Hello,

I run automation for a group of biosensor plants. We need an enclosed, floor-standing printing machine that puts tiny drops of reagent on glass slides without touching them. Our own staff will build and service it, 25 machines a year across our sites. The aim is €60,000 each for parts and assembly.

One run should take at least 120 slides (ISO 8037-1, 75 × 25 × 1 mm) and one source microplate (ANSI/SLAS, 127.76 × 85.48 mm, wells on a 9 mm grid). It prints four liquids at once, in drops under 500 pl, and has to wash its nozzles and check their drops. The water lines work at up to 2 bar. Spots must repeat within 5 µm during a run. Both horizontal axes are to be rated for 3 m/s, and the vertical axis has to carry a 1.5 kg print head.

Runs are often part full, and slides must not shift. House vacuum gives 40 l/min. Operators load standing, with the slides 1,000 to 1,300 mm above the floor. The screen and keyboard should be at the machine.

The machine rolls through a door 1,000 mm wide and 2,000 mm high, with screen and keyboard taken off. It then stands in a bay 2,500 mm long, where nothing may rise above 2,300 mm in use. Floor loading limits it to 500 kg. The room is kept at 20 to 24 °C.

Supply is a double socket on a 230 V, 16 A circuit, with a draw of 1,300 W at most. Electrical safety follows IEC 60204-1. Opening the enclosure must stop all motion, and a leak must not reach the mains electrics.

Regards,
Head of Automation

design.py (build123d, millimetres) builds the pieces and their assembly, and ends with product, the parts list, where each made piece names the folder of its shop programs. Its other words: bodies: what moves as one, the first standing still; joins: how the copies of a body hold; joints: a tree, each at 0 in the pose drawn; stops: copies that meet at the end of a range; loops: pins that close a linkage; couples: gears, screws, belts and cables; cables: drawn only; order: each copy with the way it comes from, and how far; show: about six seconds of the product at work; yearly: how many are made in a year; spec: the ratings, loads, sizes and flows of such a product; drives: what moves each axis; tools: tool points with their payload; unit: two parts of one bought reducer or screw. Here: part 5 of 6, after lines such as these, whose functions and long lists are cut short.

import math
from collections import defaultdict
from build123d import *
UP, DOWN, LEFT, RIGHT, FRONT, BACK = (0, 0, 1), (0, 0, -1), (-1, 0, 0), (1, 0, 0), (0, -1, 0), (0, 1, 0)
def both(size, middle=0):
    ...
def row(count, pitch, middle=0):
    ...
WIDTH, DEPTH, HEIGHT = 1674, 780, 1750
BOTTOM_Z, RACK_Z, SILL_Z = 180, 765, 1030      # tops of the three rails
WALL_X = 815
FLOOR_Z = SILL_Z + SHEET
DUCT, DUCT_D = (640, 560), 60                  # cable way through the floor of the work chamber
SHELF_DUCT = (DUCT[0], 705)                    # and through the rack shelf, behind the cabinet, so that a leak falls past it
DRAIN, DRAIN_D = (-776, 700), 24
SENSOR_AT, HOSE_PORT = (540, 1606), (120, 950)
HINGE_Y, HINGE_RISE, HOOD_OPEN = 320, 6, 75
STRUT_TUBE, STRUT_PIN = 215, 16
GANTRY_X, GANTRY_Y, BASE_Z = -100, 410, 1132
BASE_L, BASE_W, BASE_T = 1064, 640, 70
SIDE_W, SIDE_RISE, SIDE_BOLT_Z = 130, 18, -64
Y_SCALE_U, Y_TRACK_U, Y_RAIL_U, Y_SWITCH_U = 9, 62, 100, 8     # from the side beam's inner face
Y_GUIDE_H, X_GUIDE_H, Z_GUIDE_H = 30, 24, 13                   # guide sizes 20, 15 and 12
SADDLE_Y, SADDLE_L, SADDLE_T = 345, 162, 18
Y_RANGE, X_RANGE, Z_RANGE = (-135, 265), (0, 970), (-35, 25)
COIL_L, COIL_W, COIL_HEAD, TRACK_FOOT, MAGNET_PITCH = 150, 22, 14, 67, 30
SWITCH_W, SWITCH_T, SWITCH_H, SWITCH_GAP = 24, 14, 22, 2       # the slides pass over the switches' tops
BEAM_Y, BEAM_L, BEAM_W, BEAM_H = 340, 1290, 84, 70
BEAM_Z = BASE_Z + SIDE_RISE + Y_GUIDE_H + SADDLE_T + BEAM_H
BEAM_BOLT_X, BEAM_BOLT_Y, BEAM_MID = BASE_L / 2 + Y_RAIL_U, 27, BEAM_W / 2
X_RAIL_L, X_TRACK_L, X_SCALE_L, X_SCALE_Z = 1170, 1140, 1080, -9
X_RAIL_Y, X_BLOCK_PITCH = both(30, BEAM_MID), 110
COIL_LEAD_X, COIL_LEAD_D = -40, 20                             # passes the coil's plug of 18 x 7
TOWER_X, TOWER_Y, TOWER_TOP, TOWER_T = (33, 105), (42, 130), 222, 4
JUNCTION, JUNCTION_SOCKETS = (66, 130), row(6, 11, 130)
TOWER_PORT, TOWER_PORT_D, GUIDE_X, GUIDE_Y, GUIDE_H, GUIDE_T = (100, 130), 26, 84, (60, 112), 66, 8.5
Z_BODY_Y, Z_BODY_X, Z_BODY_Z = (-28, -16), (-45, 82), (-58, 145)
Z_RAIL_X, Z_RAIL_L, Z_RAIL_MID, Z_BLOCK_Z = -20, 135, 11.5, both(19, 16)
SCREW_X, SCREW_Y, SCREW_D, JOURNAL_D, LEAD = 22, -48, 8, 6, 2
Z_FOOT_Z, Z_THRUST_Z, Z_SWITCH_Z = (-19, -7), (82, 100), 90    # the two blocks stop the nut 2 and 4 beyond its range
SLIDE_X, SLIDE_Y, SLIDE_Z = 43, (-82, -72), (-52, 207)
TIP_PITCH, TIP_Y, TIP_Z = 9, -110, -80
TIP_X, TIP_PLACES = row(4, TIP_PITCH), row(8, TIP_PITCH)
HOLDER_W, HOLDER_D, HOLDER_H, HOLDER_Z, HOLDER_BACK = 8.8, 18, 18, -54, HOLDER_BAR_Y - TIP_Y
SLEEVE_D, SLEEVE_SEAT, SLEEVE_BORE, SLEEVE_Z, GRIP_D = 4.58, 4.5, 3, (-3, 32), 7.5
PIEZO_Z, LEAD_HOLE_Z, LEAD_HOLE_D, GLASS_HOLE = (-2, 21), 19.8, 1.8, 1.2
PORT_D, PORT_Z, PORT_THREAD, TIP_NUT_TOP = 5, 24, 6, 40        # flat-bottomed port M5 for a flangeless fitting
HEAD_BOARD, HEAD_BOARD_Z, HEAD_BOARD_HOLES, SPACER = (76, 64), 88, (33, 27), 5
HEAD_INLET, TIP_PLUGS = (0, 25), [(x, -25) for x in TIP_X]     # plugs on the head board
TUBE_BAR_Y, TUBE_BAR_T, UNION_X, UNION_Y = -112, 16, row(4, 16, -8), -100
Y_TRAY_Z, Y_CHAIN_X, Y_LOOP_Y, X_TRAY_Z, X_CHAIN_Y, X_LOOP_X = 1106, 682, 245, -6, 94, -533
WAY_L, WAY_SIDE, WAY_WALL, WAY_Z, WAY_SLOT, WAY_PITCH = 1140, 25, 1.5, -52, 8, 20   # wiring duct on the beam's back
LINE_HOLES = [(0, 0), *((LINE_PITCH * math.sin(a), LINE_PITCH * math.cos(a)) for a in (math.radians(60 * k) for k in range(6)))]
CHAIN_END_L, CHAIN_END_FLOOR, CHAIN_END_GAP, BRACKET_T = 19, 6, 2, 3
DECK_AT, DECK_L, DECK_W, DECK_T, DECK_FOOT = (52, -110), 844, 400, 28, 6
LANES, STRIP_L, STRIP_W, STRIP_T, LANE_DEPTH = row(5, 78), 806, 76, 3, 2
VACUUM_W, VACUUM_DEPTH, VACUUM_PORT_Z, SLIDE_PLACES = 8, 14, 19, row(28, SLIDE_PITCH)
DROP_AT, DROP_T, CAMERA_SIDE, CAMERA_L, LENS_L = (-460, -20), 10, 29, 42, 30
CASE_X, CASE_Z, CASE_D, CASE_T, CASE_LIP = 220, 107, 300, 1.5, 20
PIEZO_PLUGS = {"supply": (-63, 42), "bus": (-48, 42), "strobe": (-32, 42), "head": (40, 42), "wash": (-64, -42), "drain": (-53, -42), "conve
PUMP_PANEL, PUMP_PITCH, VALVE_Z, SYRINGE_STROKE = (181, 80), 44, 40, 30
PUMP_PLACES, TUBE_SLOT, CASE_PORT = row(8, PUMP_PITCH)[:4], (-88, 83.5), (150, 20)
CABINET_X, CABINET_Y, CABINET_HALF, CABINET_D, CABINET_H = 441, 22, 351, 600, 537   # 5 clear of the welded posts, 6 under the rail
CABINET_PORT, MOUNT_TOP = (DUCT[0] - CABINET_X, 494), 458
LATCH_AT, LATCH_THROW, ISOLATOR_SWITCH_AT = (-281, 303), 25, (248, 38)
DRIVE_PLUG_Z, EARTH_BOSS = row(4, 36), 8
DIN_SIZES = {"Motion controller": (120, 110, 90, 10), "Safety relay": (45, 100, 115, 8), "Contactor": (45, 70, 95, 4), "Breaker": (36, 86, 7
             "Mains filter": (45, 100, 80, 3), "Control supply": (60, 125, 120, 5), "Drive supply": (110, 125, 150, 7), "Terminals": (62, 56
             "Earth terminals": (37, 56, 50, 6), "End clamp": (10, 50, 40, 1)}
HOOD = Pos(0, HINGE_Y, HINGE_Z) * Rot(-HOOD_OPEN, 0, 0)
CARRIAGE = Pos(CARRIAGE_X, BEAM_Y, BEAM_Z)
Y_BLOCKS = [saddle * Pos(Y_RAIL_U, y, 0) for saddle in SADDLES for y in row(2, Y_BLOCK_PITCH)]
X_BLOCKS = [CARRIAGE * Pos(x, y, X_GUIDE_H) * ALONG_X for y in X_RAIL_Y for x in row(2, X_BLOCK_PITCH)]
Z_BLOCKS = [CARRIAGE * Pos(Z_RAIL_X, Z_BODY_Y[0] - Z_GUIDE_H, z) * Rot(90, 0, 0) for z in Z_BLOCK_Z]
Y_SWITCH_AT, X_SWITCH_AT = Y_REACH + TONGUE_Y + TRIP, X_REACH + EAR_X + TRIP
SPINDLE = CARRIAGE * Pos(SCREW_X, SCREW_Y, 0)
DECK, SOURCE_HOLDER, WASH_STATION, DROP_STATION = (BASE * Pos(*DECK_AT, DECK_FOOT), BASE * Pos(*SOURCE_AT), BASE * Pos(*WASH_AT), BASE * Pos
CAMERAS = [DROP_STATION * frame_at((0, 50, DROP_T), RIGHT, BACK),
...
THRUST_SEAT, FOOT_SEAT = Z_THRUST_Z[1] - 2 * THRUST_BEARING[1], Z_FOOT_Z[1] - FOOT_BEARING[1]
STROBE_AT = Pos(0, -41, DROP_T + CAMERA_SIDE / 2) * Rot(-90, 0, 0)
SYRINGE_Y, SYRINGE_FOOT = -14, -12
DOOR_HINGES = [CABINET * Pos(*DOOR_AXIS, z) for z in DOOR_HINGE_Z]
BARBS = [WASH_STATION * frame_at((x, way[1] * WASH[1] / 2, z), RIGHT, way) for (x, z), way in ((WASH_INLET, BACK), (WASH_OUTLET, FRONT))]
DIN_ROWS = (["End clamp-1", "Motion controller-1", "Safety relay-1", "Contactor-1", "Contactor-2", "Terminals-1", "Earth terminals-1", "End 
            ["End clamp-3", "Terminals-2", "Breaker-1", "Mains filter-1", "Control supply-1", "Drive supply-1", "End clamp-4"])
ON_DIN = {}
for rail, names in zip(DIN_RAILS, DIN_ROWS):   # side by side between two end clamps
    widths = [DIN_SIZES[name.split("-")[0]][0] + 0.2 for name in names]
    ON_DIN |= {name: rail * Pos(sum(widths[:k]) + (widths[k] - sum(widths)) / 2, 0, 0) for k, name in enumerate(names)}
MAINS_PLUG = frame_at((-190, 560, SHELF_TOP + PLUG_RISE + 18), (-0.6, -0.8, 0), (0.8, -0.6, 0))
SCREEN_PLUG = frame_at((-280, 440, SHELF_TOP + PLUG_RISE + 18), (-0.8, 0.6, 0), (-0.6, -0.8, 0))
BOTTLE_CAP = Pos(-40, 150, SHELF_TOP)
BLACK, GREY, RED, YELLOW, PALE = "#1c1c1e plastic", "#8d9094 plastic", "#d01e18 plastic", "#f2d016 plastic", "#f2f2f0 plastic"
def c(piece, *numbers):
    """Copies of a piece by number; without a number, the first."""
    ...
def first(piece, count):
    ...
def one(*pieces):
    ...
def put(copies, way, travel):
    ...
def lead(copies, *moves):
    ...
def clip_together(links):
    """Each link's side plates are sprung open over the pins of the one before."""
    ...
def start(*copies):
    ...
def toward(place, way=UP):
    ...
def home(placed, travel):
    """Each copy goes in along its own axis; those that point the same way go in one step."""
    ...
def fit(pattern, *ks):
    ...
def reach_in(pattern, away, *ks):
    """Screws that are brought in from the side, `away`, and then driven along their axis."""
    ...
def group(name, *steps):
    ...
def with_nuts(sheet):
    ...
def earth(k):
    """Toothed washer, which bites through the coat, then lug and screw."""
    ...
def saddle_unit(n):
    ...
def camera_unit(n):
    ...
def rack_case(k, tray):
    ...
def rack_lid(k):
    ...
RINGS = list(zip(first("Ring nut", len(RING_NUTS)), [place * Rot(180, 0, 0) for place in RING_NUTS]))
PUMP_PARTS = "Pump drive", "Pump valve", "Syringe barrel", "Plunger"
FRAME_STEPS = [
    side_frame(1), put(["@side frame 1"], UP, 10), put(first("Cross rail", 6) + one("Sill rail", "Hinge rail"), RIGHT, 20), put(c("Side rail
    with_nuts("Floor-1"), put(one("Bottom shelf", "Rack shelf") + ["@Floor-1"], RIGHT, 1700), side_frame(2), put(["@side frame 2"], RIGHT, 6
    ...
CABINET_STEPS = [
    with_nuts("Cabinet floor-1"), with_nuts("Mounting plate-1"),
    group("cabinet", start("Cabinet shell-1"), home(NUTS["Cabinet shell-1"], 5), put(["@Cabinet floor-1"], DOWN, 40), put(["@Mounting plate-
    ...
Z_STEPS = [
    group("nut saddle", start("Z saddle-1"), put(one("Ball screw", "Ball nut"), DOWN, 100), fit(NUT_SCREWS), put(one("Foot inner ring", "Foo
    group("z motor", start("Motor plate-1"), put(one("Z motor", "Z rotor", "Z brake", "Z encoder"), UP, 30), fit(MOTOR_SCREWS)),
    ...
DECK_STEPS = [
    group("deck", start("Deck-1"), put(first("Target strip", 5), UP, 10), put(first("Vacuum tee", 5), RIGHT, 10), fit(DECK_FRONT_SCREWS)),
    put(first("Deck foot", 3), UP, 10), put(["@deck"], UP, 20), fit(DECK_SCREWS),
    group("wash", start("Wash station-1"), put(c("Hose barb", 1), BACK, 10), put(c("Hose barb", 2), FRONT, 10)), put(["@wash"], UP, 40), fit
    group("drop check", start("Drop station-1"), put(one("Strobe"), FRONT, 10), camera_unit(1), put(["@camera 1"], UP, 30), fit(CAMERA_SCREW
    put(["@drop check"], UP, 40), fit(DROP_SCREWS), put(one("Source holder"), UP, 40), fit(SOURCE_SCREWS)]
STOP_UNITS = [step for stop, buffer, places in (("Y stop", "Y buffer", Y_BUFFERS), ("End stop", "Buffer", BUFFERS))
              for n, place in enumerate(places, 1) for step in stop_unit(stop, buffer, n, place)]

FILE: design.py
GANTRY_STEPS = [
    start("Base-1"), put(first("Side beam", 2), UP, 80), fit(SIDE_SCREWS),
    put(first("Y track", 2) + first("Y rail", 2) + first("Y scale", 2), UP, 60), fit(Y_TRACK_SCREWS), fit(Y_RAIL_SCREWS), put(first("Y block", 4), FRONT, 360),
    put(c("Slot cap", 1, 4), FRONT, 10), put(c("Slot cap", 2, 3), BACK, 10), fit(CAP_SCREWS), with_nuts("Y tray-1"), put(["@Y tray-1"], RIGHT, 20), fit(Y_TRAY_SCREWS),
    earth(ON_BASE), *DECK_STEPS,
    saddle_unit(1), saddle_unit(2), put(["@saddle 1", "@saddle 2"], UP, 70), fit(Y_BLOCK_SCREWS), STOP_UNITS,
    group("beam", start("Beam-1"), put(one("X track") + first("X rail", 2), UP, 60), fit(X_TRACK_SCREWS), fit(X_RAIL_SCREWS), put(one("X scale"), FRONT, 10),
          put(first("X block", 4), LEFT, 260), put(one("Wiring duct"), BACK, 20), fit(WAY_SCREWS), put(one("Duct lid"), BACK, 20),
          put(one("X fence"), BACK, 20), with_nuts("X tray-1"), put(["@X tray-1"], BACK, 20), fit(X_TRAY_SCREWS)),
    put(["@beam"], UP, 30), fit(BEAM_SCREWS), fit(Y_STOP_DOWELS), fit(STOP_DOWELS),
    put([f"@{unit['group']}" for unit in STOP_UNITS] + first("Limit switch", 6) + one("Live post"), UP, 50), fit(Y_STOP_SCREWS), fit(STOP_SCREWS), fit(SWITCH_SCREWS, *range(6)), fit(POST_SCREWS),
    put(one("X chain foot"), UP, 20), fit(X_CHAIN_SCREWS),
    group("carriage", start("Carriage-1"), put(c("Coil", 3), DOWN, 30), fit(COIL_SCREWS, 2)), put(["@carriage"], UP, 130), fit(X_BLOCK_SCREWS),
    *Z_STEPS, put(["@z unit"], FRONT, 30), fit(Z_BODY_SCREWS),
    group("tower", start("Tower-1"), put(one("Tower grommet"), RIGHT, 10), put(one("Junction block"), LEFT, 80), fit(JUNCTION_SCREWS), put(one("X chain end"), LEFT, 60), fit(X_END_SCREWS),
          put(first("Guide post", 2), UP, 10), fit(GUIDE_FOOT_SCREWS), put(c("Guide bar", 1), UP, 10), put(c("Guide bar", 2), UP, 10), fit(GUIDE_SCREWS)),
    put(["@tower"], UP, 200), fit(TOWER_SCREWS), clip_together(first("X link", X_CHAIN.count)),
    group("y bracket", start("Y bracket-1"), home(NUTS["Y bracket-1"], 5), put(first("Line gland", 2), RIGHT, 20), put(c("Gland nut", 3, 4), LEFT, 15),
          put(one("Cable clip"), RIGHT, 10), fit(CLIP_SCREWS)),
    put(one("Y chain foot"), UP, 20), fit(Y_CHAIN_SCREWS), put(["@y bracket"], RIGHT, 20), fit(Y_BRACKET_SCREWS), put(one("Y chain end"), UP, 20), fit(Y_END_SCREWS),
    clip_together(first("Y link", Y_CHAIN.count)),
    group("live view", start("Live plate-1"), camera_unit(3), put(["@camera 3"], toward(CAMERAS[2], FRONT), 20), fit(CAMERA_SCREWS, 2)), put(["@live view"], FRONT, 50), fit(LIVE_SCREWS)]
RACK_STEPS = [
    group("control front", start("Control front-1"), put(first("Handle", 2) + first("Port", 3) + one("Green lamp", "Amber lamp", "Red lamp"), FRONT, 60),
          put(one("Stop collar", "Stop mushroom"), FRONT, 70), put(one("Twin button", "On key", "Off key"), FRONT, 60), put(one("Wash pump", "Wash rotor"), FRONT, 70),
          home(RINGS[:5], 60), fit(HANDLE_SCREWS, 0, 1), fit(WASH_PUMP_SCREWS)),
    group("control unit", rack_case(0, "Control tray"), earth(ON_CASE), put(first("Standoff", 4), DOWN, 10), put(one("Piezo board", "Piezo supply"), UP, 220),
          fit(PIEZO_SCREWS), fit(CONVERTER_SCREWS), put(["@control front"], FRONT, 80), fit(TRAY_SCREWS, 0),
          rack_lid(0)),
    group("pumps", start("Pump panel-1"), *(put([f"{part}-{n}" for part in PUMP_PARTS], BACK, 40) for n in (1, 2, 3, 4)), fit(PUMP_SCREWS)),
    group("pump front", start("Pump front-1"), put(c("Handle", 3, 4), FRONT, 10), fit(HANDLE_SCREWS, 2, 3)),
    group("pump unit", rack_case(1, "Pump tray"), put(["@pump front"], FRONT, 10), fit(TRAY_SCREWS, 1), put(["@pumps"], FRONT, 130), fit(PUMP_PANEL_SCREWS), rack_lid(1)),
    put(["@control unit", "@pump unit"], FRONT, 320), fit(RACK_SCREWS)]
HOOD_WAY = toward(HOOD)
COVER_STEPS = [
    lead(one("Sill"), (0, -80, 0)), fit(SILL_SCREWS), put(one("Sill seal"), UP, 10), put(one("Hinge seal"), FRONT, 20),
    put(one("Left rear panel", "Right rear panel"), BACK, 30), *map(fit, REAR_SCREWS),
    group("hood", start("Hood pane-1"), put(first("Hood rib", 2) + first("Side seal", 2), toward(HOOD, (0, 1, -1)), 40), put(one("Hood rail"), toward(HOOD, BACK), 40),
          put(one("Hood bar"), toward(HOOD, FRONT), 20), *map(fit, PANE_SCREWS), put(one("Switch key"), toward(HOOD, BACK), 30), fit(KEY_SCREWS),
          earth(ON_HOOD), put(c("Bar plug", 1), LEFT, 15), put(c("Bar plug", 2), RIGHT, 15),
          *(put(c("Fixed leaf", n) + c("Moving leaf", n), HOOD_WAY, 20) for n in (1, 2, 3)), fit(LEAF_SCREWS)),
    put(["@hood"], UP, 60), fit(HINGE_SCREWS), put(one("Strut rod", "Strut sleeve", "Strut tube"), FRONT, 400), put(c("Strut rod", 2) + c("Strut tube", 2), FRONT, 400),
    home(zip(first("Strut pin", 4), STRUT_PINS), 30),
    put(one("Arm bracket", "Arm", "Desk"), LEFT, 40), reach_in(ARM_SCREWS, FRONT),
    put(one("Screen"), toward(DESK, FRONT), 30), fit(SCREEN_SCREWS), put(one("Keyboard", "Bottle cap") + first("Mains plug", 2), UP, 30)]
# The gantry (190 kg) hangs by its eye bolts from the jib of a floor crane, which reaches in under the roof while sill and hood are off.
# It comes in 40 above the isolators and is let down over two guide studs in them, which the screws then replace.
ORDER = [step for some in (*FRAME_STEPS, *CABINET_STEPS, group("gantry", *GANTRY_STEPS), lead(["@gantry"], (0, 0, 40), (0, -800, 0)),
                           reach_in(ISOLATOR_SCREWS, FRONT, 0, 2), reach_in(ISOLATOR_SCREWS, BACK, 1, 3), *RACK_STEPS, *COVER_STEPS) for step in some]

# ---------------------------------------------------------------- bodies, joins and joints


def named(*patterns):
    return [name for pattern in patterns for name, _ in (pattern.of() if isinstance(pattern, Pattern) else pattern)]


BODIES = {
    "frame": one("Base"),
    "beam": [*one("Beam", "X track", "X scale", "X tray", "X fence", "Wiring duct", "Duct lid", "X chain foot", "Y bracket", "Cable clip", "Y chain end"),
             *first("Line gland", 2), *c("Gland nut", 3, 4), *first("X link", X_CHAIN.moving[0]),
             *first("Saddle", 2), *first("Y block", 4), *first("Coil", 2), *first("Read head", 2),
             *first("X rail", 2), *(name for piece in ("End stop", "Buffer", "Buffer rod", "Buffer nut") for name in first(piece, 2)), *c("Limit switch", 5, 6),
             *named(Y_BLOCK_SCREWS, COIL_SCREWS.of(0, 1), READ_SCREWS.of(0, 1), BEAM_SCREWS, BEAM_DOWELS, X_RAIL_SCREWS, X_TRACK_SCREWS, X_TRAY_SCREWS, X_CHAIN_SCREWS, NUTS["X tray-1"],
                    STOP_SCREWS, STOP_DOWELS, SWITCH_SCREWS.of(4, 5), WAY_SCREWS, Y_BRACKET_SCREWS, CLIP_SCREWS, NUTS["Y bracket-1"], Y_END_SCREWS)],
    "carriage": [*one("Carriage", "Tower", "Tower grommet", "Junction block", "X chain end", "Z body", "Camera arm", "Ring light", "Z rail", "Foot block", "Thrust block", "Bearing cap", "Foot outer ring",
                      "Motor plate", "Z motor", "Z brake", "Z encoder"), *first("X block", 4), *first("Guide post", 2), *first("Guide bar", 2), *first("Thrust outer ring", 2),
                 "Coil-3", "Read head-3", "Limit switch-7", "Camera-2", "Lens-1",
                 *named(X_BLOCK_SCREWS, COIL_SCREWS.of(2), READ_SCREWS.of(2), SWITCH_SCREWS.of(6), CAMERA_SCREWS.of(1), TOWER_SCREWS, JUNCTION_SCREWS, GUIDE_FOOT_SCREWS, GUIDE_SCREWS,
                        X_END_SCREWS, CAMERA_ARM_SCREWS, Z_BODY_SCREWS, Z_BODY_DOWELS, Z_RAIL_SCREWS, Z_FOOT_SCREWS, THRUST_SCREWS, BEARING_CAP_SCREWS, MOTOR_PLATE_SCREWS, MOTOR_SCREWS)],
    "spindle": [*one("Ball screw", "Foot inner ring", "Locknut", "Coupling", "Z rotor"), *first("Thrust inner ring", 2)],
    "head": [*one("Z saddle", "Ball nut", "Slide", "Holder bar", "Head board", "Head cover", "Head plug", "Tube bar"), *first("Z block", 2),
             *(name for piece in ("Holder", "Sleeve", "Piezo tube", "Capillary", "Tip nut", "Spacer", "Union") for name in first(piece, 4)),
             *named(Z_BLOCK_SCREWS, NUT_SCREWS, SLIDE_SCREWS, HOLDER_BAR_SCREWS, HOLDER_BAR_DOWELS, HOLDER_SCREWS, HEAD_BOARD_SCREWS, COVER_SCREWS, TUBE_BAR_SCREWS, PLUG_SCREWS)],
    "hood": [*one("Hood pane", "Hood rail", "Hood bar", "Switch key"), *first("Hood rib", 2), *first("Side seal", 2), *first("Bar plug", 2), *first("Moving leaf", 3), *c("Strut pin", 3, 4),
             *c("Toothed washer", ON_HOOD + 1), *c("Earth lug", ON_HOOD + 1), *named(EARTH_SCREWS.of(ON_HOOD), KEY_SCREWS, LEAF_SCREWS, *PANE_SCREWS, *(screws.washers for screws in PANE_SCREWS))],
    **{f"strut {part} {n}": c(f"Strut {part}", n) for part in ("rod", "tube") for n in (1, 2)},
    "strut rod 1": one("Strut rod", "Strut sleeve"),
    **{f"plunger {n}": c("Plunger", n) for n in (1, 2, 3, 4)},
    **{f"castor {n}": c("Castor body", n) + c("Castor foot", n) for n in (1, 2, 3, 4)},
    **{f"wheel {n}": c("Castor wheel", n) for n in (1, 2, 3, 4)},
    **{chain.body(k): c(f"{chain.axis.upper()} link", k + 1) for chain in CHAINS for k in chain.moving},
    "wash rotor": one("Wash rotor"),
    "door": [*one("Door", "Latch", "Earth boss", "Toothed washer", "Earth lug"), *first("Hinge eye half", 2), *named(LATCH_SCREWS, NUTS["Door-1"], EARTH_SCREWS.of(ON_DOOR))],
    "bolt": one("Latch bolt"),
    "arm": one("Arm"), "desk": [*one("Desk", "Screen", "Keyboard"), *named(SCREEN_SCREWS)],
}


def joined(how, copy, *others):
    return [[copy, other, how] for other in others]


def pairs(how, some, others):
    return [[a, b, how] for a, b in zip(some, others)]


JOINS = [   # MAG welds on the frame and the cabinet; sheets are stitched, but the cabinet's top and collar are welded tight
    *(join for n in (1, 2) for join in (
        *joined("weld", f"Front post-{n}", *c("Side rail", n, n + 2, n + 4), *c("Slope", n), *c("Foot plate", n), *c("Strut lug", n), *c("Cross rail", 1, 2), "Sill rail-1"),
        *joined("weld", f"Rear post-{n}", *c("Side rail", n, n + 2, n + 4), *c("Roof tube", n), *c("Foot plate", n + 2), *c("Cross rail", 3, 4, 5, 6)),
        *joined("weld", f"Roof tube-{n}", f"Slope-{n}", "Hinge rail-1"), *joined("weld", f"Rack post-{n}", "Cross rail-2", "Sill rail-1"),
        *joined("weld", f"Side rail-{n + 6}", *c("Cross rail", n, n + 2)), *joined("weld", f"Side rail-{n + 8}", "Sill rail-1", "Cross rail-5"),
        *joined("weld", ("Left wall-1", "Right wall-1")[n - 1], f"Front post-{n}", f"Rear post-{n}", f"Roof tube-{n}"),
        *joined("weld", ("Left skirt-1", "Right skirt-1")[n - 1], f"Front post-{n}", f"Rear post-{n}", *c("Side rail", n + 2, n + 4)),
        *joined("weld", ("Left rear frame-1", "Right rear frame-1")[n - 1], f"Rear post-{n}", "Mullion-1"))),
    *joined("weld", "Cabinet post-1", *c("Cross rail", 1, 2)), *joined("weld", "Mullion-1", *c("Cross rail", 5, 6)),
    *joined("weld", "Bottom shelf-1", *c("Cross rail", 1, 3), *c("Side rail", 1, 2, 7), *first("Plug stand", 2)), *joined("weld", "Rack shelf-1", *c("Cross rail", 2, 4), *c("Side rail", 3, 4, 8)),
    *joined("weld", "Floor-1", "Sill rail-1", "Cross rail-5", *c("Side rail", 5, 6, 9, 10), *first("Isolator pad", 4)), *joined("weld", "Roof-1", "Hinge rail-1", "Cross rail-6"),
    *joined("weld", "Arm backing-1", *one("Left skirt", "Rack shelf"), "Side rail-5"), *joined("weld", "Right wall-1", "Air bracket-1"),
    *pairs("weld", first("Earth boss", 3), one("Door", "Kick plate", "Floor")),
    *pairs("weld", first("Rack strip", 4), ["Rack post-2", "Rack post-1", "Front post-2", "Rack post-2"]),
    *joined("weld", "Cabinet shell-1", *one("Cabinet floor", "Cabinet top", "Mounting plate"), *first("Hinge pin half", 2)), *joined("weld", "Door-1", *first("Hinge eye half", 2)),
    *joined("weld", "Collar half-1", *one("Cabinet shell", "Cabinet top"), "Collar half-2"), *joined("weld", "Collar half-2", "Cabinet shell-1"),
    *joined("glue", "Door gasket-1", *first("Collar half", 2)), *joined("glue", "Hinge rail-1", "Hinge seal-1"), *joined("glue", "Air bracket-1", "Hose clip-1"),
    *pairs("snap", first("Grommet", 3), one("Floor", "Rack shelf", "Cabinet shell")), *joined("glue", "Sill-1", "Sill seal-1"), *joined("snap", "Tower-1", "Tower grommet-1"),
    *pairs("snap", first("Hose grommet", 3) + first("Case grommet", 2), one("Floor", "Rack shelf", "Right skirt", "Control tray", "Pump tray")),
    *joined("snap", "Strut rod-1", "Strut sleeve-1"), *joined("press", "Hood bar-1", *first("Bar plug", 2)), *joined("glue", "Hood pane-1", *first("Side seal", 2)), *joined("snap", "Wiring duct-1", "Duct lid-1"),
    *pairs("glue", first("Y scale", 2), first("Side beam", 2)), *joined("glue", "Beam-1", "X scale-1"), *joined("glue", "Deck-1", *first("Target strip", 5)),
    *joined("press", "Side beam-1", *named(Y_STOP_DOWELS.of(0, 1))), *joined("press", "Side beam-2", *named(Y_STOP_DOWELS.of(2, 3))),
    *joined("press", "Beam-1", *STOP_DOWELS.names), *pairs("press", BEAM_DOWELS.names, first("Saddle", 2)), *joined("press", "Z body-1", *Z_BODY_DOWELS.names),
    *joined("press", "Slide-1", *HOLDER_BAR_DOWELS.names),
    *joined("press", "Ball screw-1", "Foot inner ring-1"), *joined("clamp", "Coupling-1", "Ball screw-1", "Z rotor-1"),
    *pairs("press", first("Holder", 4), first("Sleeve", 4)),   # the holder's two jaws spring 0.08 open and let the sleeve be drawn out by its grip
    *pairs("glue", first("Sleeve", 4), first("Piezo tube", 4)), *pairs("glue", first("Piezo tube", 4), first("Capillary", 4)),
    *joined("glue", "Drop station-1", "Strobe-1"), *joined("press", "Control tray-1", *first("Standoff", 4)),
    *(join for sheet, nuts in NUTS.items() for join in joined("press", sheet, *named(nuts))),
    *([name, f"DIN rail-{k}", "clamp" if "clamp" in name else "snap"] for k, names in enumerate(DIN_ROWS, 1) for name in names),
    *joined("rests", "Keyboard-1", "Desk-1"), *pairs("rests", first("Mains plug", 2), first("Plug stand", 2)), *joined("rests", "Bottle cap-1", "Bottom shelf-1")]


def joint(name, kind, on, moves, place, axis, span=None, **more):
    return {"name": name, "type": kind, "on": on, "moves": moves, "at": list(place.position), "axis": list(axis), **({"range": list(span)} if span else {}), **more}


JOINTS = [
    joint("y", "slide", "frame", "beam", Y_BLOCKS[2], BACK, Y_RANGE), joint("x", "slide", "beam", "carriage", X_BLOCKS[0], RIGHT, X_RANGE),
    joint("z", "slide", "carriage", "head", Z_BLOCKS[0], UP, Z_RANGE), joint("z spindle", "hinge", "carriage", "spindle", SPINDLE * Pos(0, 0, THRUST_SEAT), UP),
    *(joint(f"syringe {n}", "slide", "frame", f"plunger {n}", pump * Pos(0, SYRINGE_Y, SYRINGE_FOOT), UP, (0, SYRINGE_STROKE)) for n, pump in enumerate(PUMPS, 1)),
    joint("wash pump", "hinge", "frame", "wash rotor", WASH_PUMP, BACK),
    joint("hood", "hinge", "frame", "hood", HOOD, RIGHT, (0, HOOD_OPEN), holds_by=["Strut tube-1", "Strut rod-1"]),
    *(joint(f"strut foot {n}", "hinge", "frame", f"strut rod {n}", strut, RIGHT) for n, strut in enumerate(STRUTS, 1)),
    *(joint(f"strut {n}", "slide", f"strut rod {n}", f"strut tube {n}", strut * Pos(0, 0, STRUT_L - STRUT_TUBE), STRUT_WAY, (-140, 0)) for n, strut in enumerate(STRUTS, 1)),
    *(joint(f"castor {n}", "hinge", "frame", f"castor {n}", castor, UP) for n, castor in enumerate(CASTORS, 1)),
    *(joint(f"wheel {n}", "hinge", f"castor {n}", f"wheel {n}", castor * WHEEL_AT, toward(castor, BACK)) for n, castor in enumerate(CASTORS, 1)),
    *(joint(chain.body(k), "hinge", chain.body(k - 1), chain.body(k), chain.links[k] * Pos(0, chain.width / 2, 0), toward(chain.at, BACK),
            chain.swing(k), limp=True) for chain in CHAINS for k in chain.moving),
    joint("door", "hinge", "frame", "door", DOOR_HINGES[0], UP, (0, 90), holds_by="hand", after={"latch": LATCH_THROW}),
    joint("latch", "slide", "door", "bolt", LATCH, RIGHT, (0, LATCH_THROW)),
    joint("arm", "hinge", "frame", "arm", ARM_MOUNT, UP, (-10, 30), holds_by=["Arm bracket-1", "Arm-1"]),
    joint("desk", "hinge", "arm", "desk", DESK, UP, (-30, 15), holds_by=["Arm-1", "Desk-1"])]

# ---------------------------------------------------------------- cables and hoses


def on(body, *corners, at=Location()):
    """Corners of a cable's way on one body: (x, y, z), or with a bend radius of their own."""
    return [(body, (at * Pos(*tuple(corner)[:3])).position, tuple(corner)[3:]) for corner in corners]


def cable(d, finish, *legs, bend=0):
    """A cable laid along corners, each rounded to 3.5 diameters at least."""
    corners = [corner for leg in legs for corner in leg]
    runs = [b[1] - a[1] for a, b in zip(corners, corners[1:])]
    marks = [(*corners[0][:2], runs[0])]
    for k, (body, point, own) in enumerate(corners[1:-1]):
        before, after = runs[k].normalized(), runs[k + 1].normalized()
        half = math.radians(before.get_angle(after)) / 2
        room = min(runs[k].length / (2 if k else 1), runs[k + 1].length / (2 if k + 2 < len(runs) else 1))
        back = min(max(3.5 * d, bend, *own) * math.tan(half), room)
        middle = [(body, point + (after - before).normalized() * back * math.tan(half / 2), before + after)] if half > 0.4 else []
        marks += [(body, point - before * back, before), *middle, (body, point + after * back, after)]
    marks.append((*corners[-1][:2], runs[-1]))
    kept = [mark for mark, last in zip(marks, [None, *marks]) if not last or (mark[1] - last[1]).length > 0.5]
    return {"d": d, "finish": finish, "through": [[body, [round(v, 2) for v in point], [round(v, 4) for v in way.normalized()]] for body, point, way in kept]}


def spot(place, *point):
    return (place * Pos(*point)).position

def terminal(name, pole, top=True):
    width, height, depth, poles = DIN_SIZES[name.split("-")[0]]
    return spot(ON_DIN[name], row(poles, width / poles)[pole], 18 - depth, (height / 2 - 8) * (1 if top else -1))


def drive_plug(axis, plug, x=0):
    return spot(DRIVES[AXIS_NAMES.index(axis)], x, -140, DRIVE_PLUG_Z[("supply", "control", "feedback", "motor").index(plug)])


def computer_port(k):
    return spot(COMPUTER, row(7, 30)[k], -70, 55)


def to_plug(point):
    return on("frame", (point.X, WIRING_Y, point.Z), point)


def wire(d, finish, start, end):
    return cable(d, finish, to_plug(start)[::-1], to_plug(end))


def on_shelf(slot):
    return slot[0], slot[1] + SHELF_DUCT[1] - DUCT[1]


def out_of_cabinet(point, slot):
    """From a plug through the port in the cabinet's back, and down into a drip loop under the rack shelf's hole."""
    z, behind = SHELF_TOP + CABINET_PORT[1] - (slot[1] - DUCT[1]), CABINET_Y + CABINET_D + 24
    return to_plug(point)[::-1] + on("frame", (slot[0], WIRING_Y, z), (slot[0], behind, z), (slot[0], behind, z - DRIP_LOOP), (*on_shelf(slot), z - DRIP_LOOP))


def up_the_duct(point, slot):
    """From a plug in the cabinet to the foot of the duct in the floor."""
    return out_of_cabinet(point, slot) + on("frame", (*on_shelf(slot), RACK_Z + 30), (*slot, SILL_Z - 70))


def case_port(case, hour):
    """In through the port in a rack unit's back; the cables lie round it like the hours of a clock."""
    x, _, z = spot(case * Pos(CASE_PORT[0], 0, CASE_PORT[1]) * Rot(0, -30 * hour, 0), 13, 0, 0)
    return on("frame", (x, CASE_D + 90, z), (x, CASE_D - 40, z))


def into_case(case, slot, hour):
    port = case_port(case, hour)
    return on("frame", (*slot, port[0][1].Z)) + port


def to_case(point, slot, case, hour):
    return out_of_cabinet(point, slot) + into_case(case, on_shelf(slot), hour)


def y_slot(lane, layer):
    return DUCT[0] + row(4, 8)[lane], DUCT[1] - 8 + Y_LAYERS[layer]


def along_chain(chain, across, inward):
    """A corner at each pin, so far from the chain's side and toward the inside of its loop."""
    return [corner for k in chain.moving for corner in on(chain.body(k), (0, across, -inward, chain.rise / 2), at=chain.links[k] * Rot(0, -chain.bend(k) / 2, 0))]


def y_chain(lane, layer, beyond, side=0):
    """Up the duct, along the tray, through the chain and so far beyond its moving end."""
    across, z = Y_LANES[lane] + side, Y_CHAIN.height / 2
    rise = (*y_slot(lane, layer), Y_TRAY_Z + z + Y_LAYERS[layer])
    return (on("frame", rise) + on("frame", (-28, across, -Y_LAYERS[layer]), at=Y_CHAIN.foot) + along_chain(Y_CHAIN, across, Y_LAYERS[layer])
            + on("beam", (CHAIN_END_L + beyond, across, z - Y_LAYERS[layer]), at=Y_CHAIN.end))


def through_bracket(lane, layer, gland, hole, side=0, x=GANTRY_X + BEAM_L / 2 - 20):
    """From the Y chain's end, where its comb holds it, down and through its hole in one of the two glands, which clamp it, as far as x."""
    way = y_chain(lane, layer, Y_TURNS[layer], side)
    _, y, z = spot(LINE_GLANDS[gland], *LINE_HOLES[hole], 0)
    return way + on("beam", (way[-1][1].X, y, z), (x, y, z))


def along_beam(lane, layer, hole, x, across, side=0):
    """Through the lower gland and along the wiring duct as far as x, where it lies so far from the duct's middle."""
    y, z = LINE_HOLES[hole]
    middle = spot(WAY, 0, WAY_MID, z)
    return through_bracket(lane, layer, 1, hole, side) + on("beam", (GANTRY_X + WAY_L / 2 + 10, middle.Y + y, middle.Z), (x, middle.Y + across, middle.Z))


def turn_off(way, z, *corners):
    """A way on the beam that turns up or down to z, and goes on by more corners."""
    x, y, _ = way[-1][1]
    return way + on("beam", (x, y, z), *corners)


def x_chain(lane, layer):
    """Through the Y chain, the upper gland, the trough and the X chain into the tower."""
    hole, y, offset = X_PLACES[lane, layer]
    return (through_bracket(lane, layer, 0, hole, 3 * (lane == 2)) + on("beam", (-44, y, -offset), at=X_CHAIN.foot)
            + along_chain(X_CHAIN, y, offset) + on("carriage", (36, y, X_CHAIN.height / 2 - offset), at=X_CHAIN.end))


def to_junction(d, finish, plug, lane, layer, socket):
    x, y, z = TOWER_X[1] - TOWER_T - 6, X_CHAIN_Y + X_PLACES[lane, layer][1], JUNCTION_SOCKETS[socket]
    return cable(d, finish, up_the_duct(plug, y_slot(lane, layer)), x_chain(lane, layer), on("carriage", (x, y, z), (x, JUNCTION[0] + 14, z), at=CARRIAGE))


def from_junction(d, finish, socket, *corners):
    z = JUNCTION_SOCKETS[socket]
    return cable(d, finish, on("carriage", (TOWER_X[1] - TOWER_T - 24, JUNCTION[0], z), (corners[0][0], JUNCTION[0], z), *corners, at=CARRIAGE))


def over_the_tower(y, port_y, port_z):
    """Out of the tower's port, in an arc to the guide bar, and through it."""
    z = GUIDE_Z
    r, far = (z - port_z) / 2, TOWER_X[1] + 26 + (z - port_z) / 2
    return on("carriage", (TOWER_X[1] - 20, port_y, port_z), (far, port_y, port_z, r), (far, y, z, r), (GUIDE_X - 40, y, z), at=CARRIAGE)


def over_floor(slot, *corners):
    """From the duct under the gantry to a sensor."""
    return on("frame", (*slot, UNDER), (corners[0][0], slot[1], UNDER), *corners)


def piezo_plug(name):
    x, y, z = spot(PIEZO_AT, *PIEZO_PLUGS[name], 8.6)
    return on("frame", (x, y, z + 60), (x, y, z))


def behind_panel(place, depth):
    x, y, z = spot(place, 0, 0, -depth)
    return on("frame", (x, y + 50, z), (x, y, z))


def to_lug(k, body="frame"):
    return on(body, (0, 45, 2.5), (0, 18, 2.5), at=EARTH_POINTS[k])


def through_gland(k):
    return on("frame", (0, 0, 90), (0, 0, -70), at=GLANDS[k])


WIRING_Y, DRIP_LOOP, UNDER, GUIDE_Z = 415, 70, FLOOR_Z + 18, TOWER_TOP + GUIDE_H + GUIDE_T
AXIS_NAMES = "y1", "y2", "x", "z"
Y_LANES, Y_LAYERS = (73, 52, 32, 11), (-8, 0, 8)   # between the Y chain's dividers, and from the outside of its loop inward
Y_TURNS, WAY_MID = (36.5, 30, 23.5), 13            # how far behind the Y chain each layer turns down; the wiring duct's middle
X_PLACES = {(0, 0): (2, 24.5, 4.5), (0, 1): (1, 16, 4.5), (0, 2): (6, 7.5, 4.5),   # hole in the gland; across the X chain, and toward the inside of its loop
            (1, 0): (3, 25, -4.5), (1, 1): (0, 18.5, -4.5), (2, 2): (4, 13, -4.5), (1, 2): (5, 7, -4.5)}
SLOTS = [(DUCT[0] + x, DUCT[1] + y) for y, count in ((6.5, 9), (12.5, 8), (18.5, 5), (23.5, 2)) for x in row(count, 5.2)]
POWER, SIGNAL, SLEEVED, BLUE, EARTH = "black rubber", "#8d9094 plastic", "#d9cf2a plastic", "#2a3fc0 plastic", "#5a9a28 plastic"
HOSE, WASTE = "#e6e6e4 plastic", "#b4b4b4 plastic"
CONTROLLER, RELAY, BUS_72, BUS_24, BUS_PE = "Motion controller-1", "Safety relay-1", "Terminals-1", "Terminals-2", "Earth terminals-1"
ON_SHELF, FRONT_EDGE, REAR_EDGE = SHELF_TOP + 5, GANTRY_Y - BASE_W / 2 - 14, GANTRY_Y + BASE_W / 2 + 10
COIL_Z, READ_Z = BASE_Z + SIDE_RISE + Y_GUIDE_H - COIL_HEAD / 2, BASE_Z + SIDE_RISE + 9
COIL_X, READ_X, SWITCH_X = (both(BASE_L / 2 + u, GANTRY_X) for u in (Y_TRACK_U, Y_SCALE_U - 7, Y_SWITCH_U - SWITCH_T / 2))
LIMIT_X, LIMIT_Y, LIMIT_Z = both(X_SWITCH_AT + SWITCH_T / 2, GANTRY_X), BEAM_Y + X_RAIL_Y[0] + 1, BEAM_Z + 6
SWITCH_BACK, EARTH_STUD = spot(MAIN_SWITCH, 0, 56, 0), spot(EARTH_POINTS[ON_PLATE], 0, 18, 2.5)
HEAD_CAMERA_X, LIVE_LEAD = Z_BODY_X[1] - CAMERA_SIDE / 2, spot(CAMERAS[2], 0, -CAMERA_SIDE / 2, CAMERA_L + 12)

# 230 V, 16 A, 1.5 mm2: plug, cord, main switch, breaker with residual current trip, filter, control supply; from the filter through
# both contactors in series to the drive supply, which limits its own inrush. The cord's earth core has an earth terminal to itself.
# The monitor has a cord of its own.
MAINS = [
    cable(8, POWER, on("frame", (0, 0, 62), (0, 0, 130), at=MAINS_PLUG), through_gland(1),
          on("frame", SWITCH_BACK + (-8, 140, 0), SWITCH_BACK + (-8, 0, 0)), bend=50),
    cable(7, POWER, on("frame", SWITCH_BACK + (8, 0, 0), SWITCH_BACK + (8, 200, 0)), to_plug(terminal("Breaker-1", 0, False))),
    cable(3, EARTH, on("frame", SWITCH_BACK + (0, 0, 10), SWITCH_BACK + (0, 240, 10)), to_plug(terminal(BUS_PE, 0, False))),
    wire(7, POWER, terminal("Breaker-1", 0), terminal("Mains filter-1", 1)),
    wire(7, POWER, terminal("Mains filter-1", 0, False), terminal("Control supply-1", 0, False)),
    wire(7, POWER, terminal("Mains filter-1", 2, False), terminal("Contactor-1", 1, False)), wire(7, POWER, terminal("Contactor-1", 1), terminal("Contactor-2", 1)),
    wire(7, POWER, terminal("Contactor-2", 1, False), terminal("Drive supply-1", 0)),
    cable(7, POWER, on("desk", (90, -80, 260), (90, -34, 260), (36, -34, 190), (36, -37, -20), (110, -37, -100), at=DESK),
          on("frame", (-1030, 50, 985, 150), (-1020, 110, 660, 400), (-891, 190, 350, 300), (-620, 334, ON_SHELF, 200), (-440, 290, ON_SHELF, 100)),
          on("frame", (0, 0, 130), (0, 0, 62), at=SCREEN_PLUG))]

# Earth, 2.5 mm2, a wire of its own to each: both supplies, filter, mounting plate, kick plate, door, frame, the gantry on its rubber feet,
# and the case with the 150 V. A strap bridges the hood's hinges.
EARTHING = [
    wire(3, EARTH, terminal(BUS_PE, 1, False), terminal("Drive supply-1", 6, False)),
    wire(3, EARTH, terminal(BUS_PE, 2, False), terminal("Mains filter-1", 2)), wire(3, EARTH, terminal(BUS_PE, 4, False), terminal("Control supply-1", 4, False)),
    cable(3, EARTH, on("frame", EARTH_STUD, EARTH_STUD + (0, 0, 16), (EARTH_STUD.X, WIRING_Y, EARTH_STUD.Z + 16)), to_plug(terminal(BUS_PE, 1))),
    cable(3, SLEEVED, on("frame", (0, 18, 2.5), (0, 32, 2.5), (0, 32, 44), at=EARTH_POINTS[ON_HINGE_RAIL]), on("frame", (-752, 300, HEIGHT - 84)), to_lug(ON_HOOD, "hood"), bend=20),
    cable(3, EARTH, to_plug(terminal(BUS_PE, 3, False))[::-1], on("frame", (540, WIRING_Y, 240), (540, 80, 240)), to_lug(ON_KICK_PLATE)),
    cable(3, EARTH, to_plug(terminal(BUS_PE, 5, False))[::-1], on("frame", (740, WIRING_Y, 500), (740, 160, 500), (740, 90, 440)), on("door", (741, 40, 520)), to_lug(ON_DOOR, "door"), bend=30),
    cable(3, EARTH, up_the_duct(terminal(BUS_PE, 0), SLOTS[22]), on("frame", (*SLOTS[22], UNDER + 8)), to_lug(ON_FRAME)),
    cable(3, EARTH, up_the_duct(terminal(BUS_PE, 2), SLOTS[23]), on("frame", (*SLOTS[23], UNDER), (SLOTS[23][0], REAR_EDGE + 8, UNDER), (340, REAR_EDGE + 8, UNDER)), to_lug(ON_BASE)),
    cable(3, EARTH, to_case(terminal(BUS_PE, 4), SLOTS[20], CONTROL, 8.3), to_lug(ON_CASE))]

# 72 V, 13 A, 20 A peak: drive supply, 2.5 mm2 to the terminals, then a slow fuse of 6.3 A and 1.5 mm2 to each of four amplifiers (5 A, 15 A peak).
# They feed the two Y coils (run in step as a gantry pair) and the X coil (4 A, 12 A peak each, 1 mm2), and the Z motor (1.5 A, 4.5 A peak); each takes
# its axis's read head or encoder. The controller keeps all motors, heat in their coils included, under 907 W. The Z feedback cable also carries the brake and the Z home switch.
MOTION = [
    wire(4, RED, terminal("Drive supply-1", 3), terminal(BUS_72, 0, False)), wire(4, BLUE, terminal("Drive supply-1", 5), terminal(BUS_72, 9, False)),
    *(wire(6, POWER, terminal(BUS_72, 2 * k + 1), drive_plug(axis, "supply")) for k, axis in enumerate(AXIS_NAMES)),
    wire(4, SIGNAL, terminal(CONTROLLER, 7), drive_plug("y1", "feedback", -4)),
    *(wire(4, SIGNAL, drive_plug(a, "feedback", 4), drive_plug(b, "feedback", -4)) for a, b in zip(AXIS_NAMES, AXIS_NAMES[1:])),
    cable(6, POWER, up_the_duct(drive_plug("y1", "motor"), y_slot(3, 0)), turn_off(along_beam(3, 0, 3, COIL_X[0], 6.5), COIL_Z, (COIL_X[0], SADDLE_Y + COIL_L / 2, COIL_Z))),
    cable(6, "#c9c27a plastic", up_the_duct(drive_plug("y2", "motor"), y_slot(3, 2)), turn_off(y_chain(3, 2, 16), spot(CLIP).Z), on("beam", (0, 77, 0), (0, -20, 0), at=CLIP),
          on("beam", (566, 240, spot(CLIP).Z), (COIL_X[1], 240, spot(CLIP).Z, 45), (COIL_X[1], 240, COIL_Z), (COIL_X[1], SADDLE_Y - COIL_L / 2, COIL_Z))),
    *(cable(4, SIGNAL, up_the_duct(drive_plug(axis, "feedback"), y_slot(2, layer)),
            turn_off(along_beam(2, layer, hole, x + inward, 0, -3), READ_Z + 24, (x + inward, SADDLE_Y + 50, READ_Z + 24), (x + inward, SADDLE_Y + 8, READ_Z), (x, SADDLE_Y + 8, READ_Z)))
      for axis, layer, hole, x, inward in (("y1", 0, 2, READ_X[0], 14), ("y2", 1, 0, READ_X[1], -14))),
    to_junction(6, POWER, drive_plug("x", "motor"), 0, 1, 0), from_junction(6, POWER, 0, (COIL_LEAD_X, BEAM_MID, 70), (COIL_LEAD_X, BEAM_MID, X_GUIDE_H)),
    to_junction(4, SIGNAL, drive_plug("x", "feedback"), 1, 1, 1),
    from_junction(4, SIGNAL, 1, (-66, -24, 70), (-66, -24, 12), (-66, -9, X_SCALE_Z), (Z_RAIL_X - 19, -9, X_SCALE_Z)),
    to_junction(6, POWER, drive_plug("z", "motor"), 0, 0, 2), from_junction(6, POWER, 3, (-24, 10, 175), (-24, SCREW_Y, 175), (SCREW_X - 21, SCREW_Y, 175)),
    to_junction(5, BLUE, drive_plug("z", "feedback"), 1, 0, 3), from_junction(3, POWER, 4, (-14, 20, 207), (-14, SCREW_Y, 207), (SCREW_X - 20, SCREW_Y, 207)),
    from_junction(4, SIGNAL, 5, (-6, 16, 221), (SCREW_X, 0, 221), (SCREW_X, SCREW_Y + 24, 221))]

# 24 V, 10 A, 1.5 mm2 to the terminals, and a fuse for each branch. 2 A on 0.25 mm2: controller, safety relay with the contactors' coils, fan.
# 2 A on 0.5 mm2: the amplifiers' logic, which is never switched and feeds the read heads, Z encoder, Z home switch and Z brake; the piezo board.
# 4 A on 0.75 mm2: computer (which feeds the cameras and the ring light); syringe pumps.
# Limit switches, humidity sensor, vacuum switch, lamps and the off key are wired to the controller.
CONTROLS = [
    wire(7, RED, terminal("Control supply-1", 2), terminal(BUS_24, 9)), wire(3, RED, terminal(BUS_24, 8), terminal(CONTROLLER, 0, False)),
    wire(3, RED, terminal(BUS_24, 7), terminal(RELAY, 0, False)), wire(5, POWER, terminal(BUS_24, 6), computer_port(0)),
    wire(4, RED, terminal(BUS_24, 2), drive_plug("y1", "control", -4)),
    *(wire(5, RED, drive_plug(a, "control", 4), drive_plug(b, "control", -4)) for a, b in zip(AXIS_NAMES, AXIS_NAMES[1:])),   # logic, quick stop and safe torque off
    wire(4, SIGNAL, terminal(CONTROLLER, 7, False), computer_port(1)),
    cable(3, POWER, to_plug(terminal(BUS_24, 0))[::-1], on("frame", (0, -90, 12), (0, -60, 12), at=FAN)),
    *(cable(3, POWER, up_the_duct(terminal(CONTROLLER, k), SLOTS[k]),
            over_floor(SLOTS[k], (x + inward, edge, UNDER), (x + inward, edge, BASE_Z + 3), (x + inward, y, BASE_Z + 3), (x + inward, y, READ_Z), (x, y, READ_Z)))
      for k, ((x, inward), (edge, y)) in enumerate(grid(zip(SWITCH_X, (10, -10)), [*zip((FRONT_EDGE, REAR_EDGE), both(Y_SWITCH_AT + 6, GANTRY_Y))]))),
    *(cable(3, POWER, up_the_duct(terminal(CONTROLLER, pole), y_slot(3, 1)), turn_off(way, LIMIT_Z, (way[-1][1].X, LIMIT_Y, LIMIT_Z), (x, LIMIT_Y, LIMIT_Z)))
      for pole, x, way in zip((4, 5), LIMIT_X, (along_beam(3, 1, 5, LIMIT_X[0] - 12, -6.5, -2), through_bracket(3, 1, 1, 6, 2, LIMIT_X[1] + 12)))),
    from_junction(3, POWER, 2, (-54, -40, Z_SWITCH_Z), (Z_RAIL_X - SWITCH_W / 2, -40, Z_SWITCH_Z)),
    cable(3, SIGNAL, up_the_duct(terminal(CONTROLLER, 6), SLOTS[4]),
          over_floor(SLOTS[4], (10 - WALL_X, SENSOR_AT[0] - 20, UNDER), (10 - WALL_X, SENSOR_AT[0], SENSOR_AT[1] - 60), spot(SENSOR, 0, -27, 10))),
    cable(3, SIGNAL, up_the_duct(terminal(CONTROLLER, 8), SLOTS[21]), over_floor(SLOTS[21], (700, 102, UNDER), (700, 102, AIR.position.Z + 40), spot(AIR, -99, -18, 40))),
    *(cable(4, POWER, to_case(terminal(CONTROLLER, k + 1, False), SLOTS[9 + k], CONTROL, 2 + k), behind_panel(lamp, 44)) for k, lamp in enumerate(LAMPS)),
    cable(4, SIGNAL, to_case(terminal(CONTROLLER, 4, False), SLOTS[12], CONTROL, 1), behind_panel(TWIN * Pos(0, -4, 0), 50)),
    cable(4, POWER, up_the_duct(computer_port(2), SLOTS[5]), over_floor(SLOTS[5], (spot(CAMERAS[0]).X, REAR_EDGE, UNDER)),
          on("frame", (0, -CAMERA_SIDE / 2, REAR_EDGE - spot(CAMERAS[0]).Y), (0, -CAMERA_SIDE / 2, CAMERA_L + 5), at=CAMERAS[0])),
    cable(4, POWER, up_the_duct(computer_port(3), SLOTS[6]), over_floor(SLOTS[6], (-794, LIVE_LEAD.Y, UNDER), (-794, LIVE_LEAD.Y, LIVE_LEAD.Z), LIVE_LEAD, spot(CAMERAS[2], 0, -CAMERA_SIDE / 2, CAMERA_L + 5))),
    cable(4, SLEEVED, up_the_duct(computer_port(4), y_slot(2, 2)), x_chain(2, 2),
          on("carriage", (86, 104, 124), (180, 104, 124, 35), (180, 20, 84, 35), (HEAD_CAMERA_X, TIP_Y, 100), (HEAD_CAMERA_X, TIP_Y, CAMERA_L + 15), at=CARRIAGE)),
    *(cable(1.2, finish, on("carriage", (x, TIP_Y - CAMERA_SIDE / 2, 45), (x, TIP_Y - 27, 45), (x, TIP_Y - 27, -25), (x, TIP_Y - 19, -25), at=CARRIAGE))
      for x, finish in zip(both(1, HEAD_CAMERA_X), (RED, POWER))),
    cable(3, POWER, on("desk", (58, -192, -97), (58, -38, -97), (46, -40, 0), (46, -40, 200), (80, -50, 230), (80, -80, 230), at=DESK)),
    cable(7, POWER, on("desk", (110, -80, 260), (110, -26, 260), (42, -26, 190), (42, -30, -20), (120, -30, -120), at=DESK),   # video and USB
          on("frame", (-1034, 60, 975, 150), (-1015, 100, 630, 150), (-880, 105, 275, 150), (-552, 70, ON_SHELF, 150), (-520, 220, ON_SHELF, 150), (-150, 290, ON_SHELF, 150)),
          through_gland(0), to_plug(computer_port(6)))]

# Stop circuit, 24 V, two channels, IEC 60204-1 stop category 1: the stop button and the hood switch feed the safety relay. Its instant contacts cut the
# 24 V of the syringe pumps and of the piezo board (150 V, wash and drain pumps), and order a quick stop from controller and amplifiers: at peak force
# Y stands after 0.18 s and X after 0.08 s, and the Z brake closes. After 0.3 s its delayed contacts drop safe torque off and both contactors.
# Only the on key resets it, through both contactors' mirror contacts. If the mains fail, the amplifiers short the coils and the buffers take the rest.
SAFETY = [
    cable(5, SLEEVED, to_case(terminal(RELAY, 0), SLOTS[13], CONTROL, 5), behind_panel(STOP_BUTTON, 56)),
    cable(4, SLEEVED, up_the_duct(terminal(RELAY, 1), SLOTS[8]), over_floor(SLOTS[8], (spot(HOOD_SWITCH).X, 150, UNDER), spot(HOOD_SWITCH, 0, 12, 22))),
    cable(4, SLEEVED, to_case(terminal(RELAY, 2), SLOTS[18], CONTROL, 6), behind_panel(TWIN * Pos(0, 4, 0), 50)),
    wire(3, RED, terminal(RELAY, 3), terminal("Contactor-1", 3)), wire(3, RED, terminal(RELAY, 4), terminal("Contactor-2", 3)),
    wire(3, SLEEVED, terminal(RELAY, 5, False), terminal("Contactor-1", 2, False)), wire(3, SLEEVED, terminal("Contactor-1", 2), terminal("Contactor-2", 2)),
    wire(3, SLEEVED, terminal("Contactor-2", 2, False), terminal(RELAY, 6, False)),
    wire(4, SLEEVED, terminal(RELAY, 5), drive_plug("y1", "control")), wire(3, SLEEVED, terminal(RELAY, 7), terminal(CONTROLLER, 9)),
    wire(4, RED, terminal(BUS_24, 3), terminal(RELAY, 3, False)), cable(4, RED, to_case(terminal(RELAY, 1, False), SLOTS[14], CONTROL, 9), piezo_plug("supply")),
    wire(5, RED, terminal(BUS_24, 4), terminal(RELAY, 4, False)),
    cable(5, RED, to_case(terminal(RELAY, 2, False), SLOTS[16], PUMP_UNIT, 9), on("frame", (10, 160, -30), (10, 112, -30), at=PUMPS[3]))]

# 150 V, 60 mA: converter, piezo board (a regulator and a pulse stage for each channel), head cable, head board, a pair to each piezo tube. A tip's strike
# comes back by the head cable and the bus cable to the controller, which stops Z. The piezo board also gives the strobe its pulse and switches
# the wash and drain pumps (0.25 A each); the syringe pumps have their drivers built in, on one RS-485 bus.
DISPENSING = [
    cable(4, SIGNAL, to_case(terminal(CONTROLLER, 5, False), SLOTS[15], CONTROL, 10), piezo_plug("bus")),
    cable(4, POWER, on("frame", (0, 53, 10), (0, 76, 10), (0, 76, 66), at=CONVERTER), piezo_plug("converter")),
    cable(3, POWER, on("frame", (0, 45, 25), (0, 80, 25), at=DRAIN_PUMP), case_port(CONTROL, 7), piezo_plug("drain")),
    cable(3, POWER, behind_panel(WASH_PUMP, 62)[::-1], piezo_plug("wash")),
    cable(3, POWER, piezo_plug("strobe")[::-1], into_case(CONTROL, SLOTS[7], 11)[::-1], over_floor(SLOTS[7], (-515, REAR_EDGE, UNDER), (-515, REAR_EDGE, BASE_Z + 4), (-515, 326, BASE_Z + 4)),
          on("frame", (0, 0, -22), (0, 0, -4), at=DROP_STATION * STROBE_AT)),
    cable(5, SLEEVED, piezo_plug("head")[::-1], into_case(CONTROL, y_slot(1, 2), 0)[::-1], x_chain(1, 2), over_the_tower(99, 104, 132),
          on("carriage", (-20, 99, GUIDE_Z, 60), at=CARRIAGE), on("head", (-62, -88, 235, 60), (-62, -88, 166), (-25, -88, 166), at=CARRIAGE)),
    cable(3, SIGNAL, on("head", (0, -94, 142), (0, -108, 142), (0, -108, HEAD_BOARD_Z + HEAD_INLET[1]), (0, -95.6, HEAD_BOARD_Z + HEAD_INLET[1]), at=CARRIAGE)),
    *(cable(0.8, finish, on("head", (x, -95.6, HEAD_BOARD_Z + z), (x, -104, HEAD_BOARD_Z + z), (x + 4, -104, 36), (x + 4, -120, 10), (x, -120, HOLDER_Z + LEAD_HOLE_Z),
                            (x, TIP_Y - SLEEVE_BORE / 2, HOLDER_Z + LEAD_HOLE_Z), at=CARRIAGE))
      for middle, z in TIP_PLUGS for x, finish in zip(both(0.4, middle), (RED, POWER))),
    cable(4, SIGNAL, to_case(terminal(CONTROLLER, 6, False), SLOTS[17], PUMP_UNIT, 7.5), on("frame", (10, 160, -18), (10, 112, -18), at=PUMPS[3])),
    *(cable(5, POWER, on("frame", (-4, 112, -30), (-4, 134, -30), (4 - PUMP_PITCH, 134, -30), (4 - PUMP_PITCH, 112, -30), at=pump)) for pump in PUMPS[1:])]


def valve_tube(pump, side):
    """From a valve's port through the slot in the front, and over the pump."""
    return on("frame", (6 * side, SYRINGE_Y, VALVE_Z + 14), (20 * side, SYRINGE_Y, TUBE_SLOT[1]), (20 * side, 140, TUBE_SLOT[1]), at=pump)


# Water: supply tube, valve, syringe, four tubes in one sleeve through both chains, union, tip nut, capillary. The wash pump fills the
# wash station from its bottle, and the drain pump on the rack shelf empties it; no hose enters a case with 150 or 230 V. The three ports on the control unit are spare.
SLEEVE_END, WASH_OUT, WASH_IN = (10, 73, GUIDE_Z), spot(WASH_PUMP, -8, -37, 11), spot(WASH_PUMP, 8, -37, 11)
DRAIN_PORTS, TEE = [spot(DRAIN_PUMP, -32, y, 16) for y in both(9, -28)], spot(DECK, DECK_L / 2 + 11, LANES[0] - 14, VACUUM_PORT_Z)
FLUIDS = [
    *(cable(1.6, HOSE, valve_tube(pump, -1), case_port(PUMP_UNIT, 2 + k)[::-1],
            on("frame", (790, 380, HOSE_PORT[1]), (790, HOSE_PORT[0], HOSE_PORT[1] + 2 * k - 3), (860, HOSE_PORT[0], HOSE_PORT[1] + 2 * k - 3),
               (872 + 8 * k, HOSE_PORT[0], 1020), (900 + 5 * k, HOSE_PORT[0] + 10, 1010), (885 + 9 * k, HOSE_PORT[0] + 20, 890)), bend=8) for k, pump in enumerate(PUMPS)),
    *(cable(1.6, HOSE, valve_tube(pump, 1), case_port(PUMP_UNIT, 0)[-1:]) for pump in PUMPS),
    cable(6, SLEEVED, into_case(PUMP_UNIT, y_slot(0, 2), 0)[::-1], x_chain(0, 2), over_the_tower(SLEEVE_END[1], 96, 134), on("carriage", SLEEVE_END, at=CARRIAGE)),
    *(cable(1.6, HOSE, on("carriage", SLEEVE_END, (x / 2 - 25, 55, SLEEVE_END[2], 25), at=CARRIAGE),
            on("head", (x, UNION_Y, SLEEVE_END[2] - 35, 40), (x, UNION_Y, SLIDE_Z[1] + 14), at=CARRIAGE)) for x in UNION_X),
    *(cable(1.6, HOSE, on("head", (x, UNION_Y, SLIDE_Z[1] - 12), (x, UNION_Y, 178), (tip + 2 * math.copysign(1, tip), -112, 140),
                          (tip, -112, 20), (tip, TIP_Y, 0), (tip, TIP_Y, HOLDER_Z + TIP_NUT_TOP), at=CARRIAGE), bend=20)
      for x, tip in zip(UNION_X, TIP_X)),
    cable(4, HOSE, on("frame", spot(BOTTLE_CAP, -10, 0, 41), spot(BOTTLE_CAP, -10, 0, 70), (-90, 110, 310), (-28, 40, 565), WASH_IN - (0, 0, 100), WASH_IN), bend=60),
    cable(4, HOSE, on("frame", spot(BOTTLE_CAP, 10, 0, 41), spot(BOTTLE_CAP, 10, 0, 70), (-200, 200, 220), (-338, 177, ON_SHELF)), bend=20),
    cable(4, HOSE, on("frame", WASH_OUT, WASH_OUT - (8, 3, 100), (-110, -15, 692, 40), (-140, 60, 712), (DRAIN[0] + 4, DRAIN[1], 712), (DRAIN[0] + 4, DRAIN[1], UNDER + 6),
                      (-700, REAR_EDGE, UNDER + 6), (-606, REAR_EDGE, UNDER + 6), (-606, REAR_EDGE, BASE_Z + 8), (-606, 312, BASE_Z + 8), spot(BARBS[0], 0, 0, 47), spot(BARBS[0], 0, 0, 12))),
    cable(6, WASTE, on("frame", spot(BARBS[1], 0, 0, 12), (-576, FRONT_EDGE - 4, spot(BARBS[1]).Z), (-576, FRONT_EDGE - 4, UNDER + 8), (DRAIN[0] - 3, FRONT_EDGE - 4, UNDER + 8),
                       (DRAIN[0] - 3, DRAIN[1], UNDER + 8), (DRAIN[0] - 3, DRAIN[1], 810), (-770, 400, RACK_Z + 6, 50), (-660, 420, RACK_Z + 6, 60), DRAIN_PORTS[0] - (60, 0, 0), DRAIN_PORTS[0])),
    cable(8, WASTE, on("frame", DRAIN_PORTS[1], DRAIN_PORTS[1] - (60, 0, 0), (-760, 460, RACK_Z + 16, 60), (-760, 640, RACK_Z + 16, 60), (-630, 640, RACK_Z + 10, 60),
                       (-630, 480, RACK_Z + 26, 60), (-740, 480, RACK_Z + 26, 60)),
          on("frame", (DRAIN[0] - 3, DRAIN[1], 820), (DRAIN[0] - 3, DRAIN[1], 620, 300), (-845, 680, 370, 300), (-780, 590, 200, 100),
             (-610, 399, ON_SHELF + 6, 150), (-502, 383, ON_SHELF, 200), (-361, 300, ON_SHELF))),
    cable(6, BLUE, on("frame", TEE, (TEE.X, REAR_EDGE, TEE.Z), (TEE.X, REAR_EDGE, UNDER), (720, REAR_EDGE, UNDER), (720, 100, UNDER), (720, 100, AIR.position.Z - 10), spot(AIR, -76, -20, -10))),
    cable(6, WASTE, on("frame", spot(AIR, -54, -18, 130), spot(AIR, -54, -18, 290), (770, 190, 1510), (800, 190, 1420), (800, 190, UNDER), (800, SLOTS[19][1], UNDER),
                       (*SLOTS[19], UNDER), (*SLOTS[19], SILL_Z - 52), (SLOTS[19][0], DEPTH + 10, SILL_Z - 52)))]
CABLES = MAINS + EARTHING + MOTION + CONTROLS + SAFETY + DISPENSING + FLUIDS

# ---------------------------------------------------------------- show


def glide(start, end, seconds):
    """The gantry's way from one (x, y) to the next, in steps from link to link of the rolling chains."""
    axes = list(zip((X_CHAIN, Y_CHAIN), start, end))
    passed = [(2 * chain.pitch * k - a) / (b - a) for chain, a, b in axes if a != b for k in range(-chain.count, chain.count)]
    shares = sorted({0, 1, *(round(share, 4) for share in passed if 0 < share < 1)})
    steps = []
    for last, share in zip(shares, shares[1:]):
        move = {}
        for chain, a, b in axes:
            move |= {chain.axis: round(a + (b - a) * share, 2), **chain.angles(a + (b - a) * last, a + (b - a) * share)}
        steps.append({"move": move, "seconds": round(seconds * (share - last), 4), "steady": True})
    return steps


def dip(depth, seconds, **pumps):
    return [{"move": {"z": -depth, **pumps}, "seconds": seconds}]


PARKED, AT_PLATE, FIRST_ROW, LAST_ROW = (0, 0), (68, -64), [(x, -86) for x in (160, 915)], [(x, 148) for x in (915, 160)]
SYRINGES = [f"syringe {n}" for n in (1, 2, 3, 4)]
SHOW = [
    *dip(30, 0.6, **{"wash pump": 360}, **dict.fromkeys(SYRINGES, 6)), *dip(0, 0.3), *glide(PARKED, AT_PLATE, 0.4),
    *dip(19, 0.2), *dip(19, 0.4, **dict.fromkeys(SYRINGES, 5)), *dip(0, 0.2), *glide(AT_PLATE, FIRST_ROW[0], 0.4), *dip(19, 0.2),
    *glide(*FIRST_ROW, 1.1), *glide(FIRST_ROW[1], LAST_ROW[0], 0.5), *glide(*LAST_ROW, 1.1), *dip(0, 0.2, **dict.fromkeys(SYRINGES, 0)), *glide(LAST_ROW[1], PARKED, 0.6)]
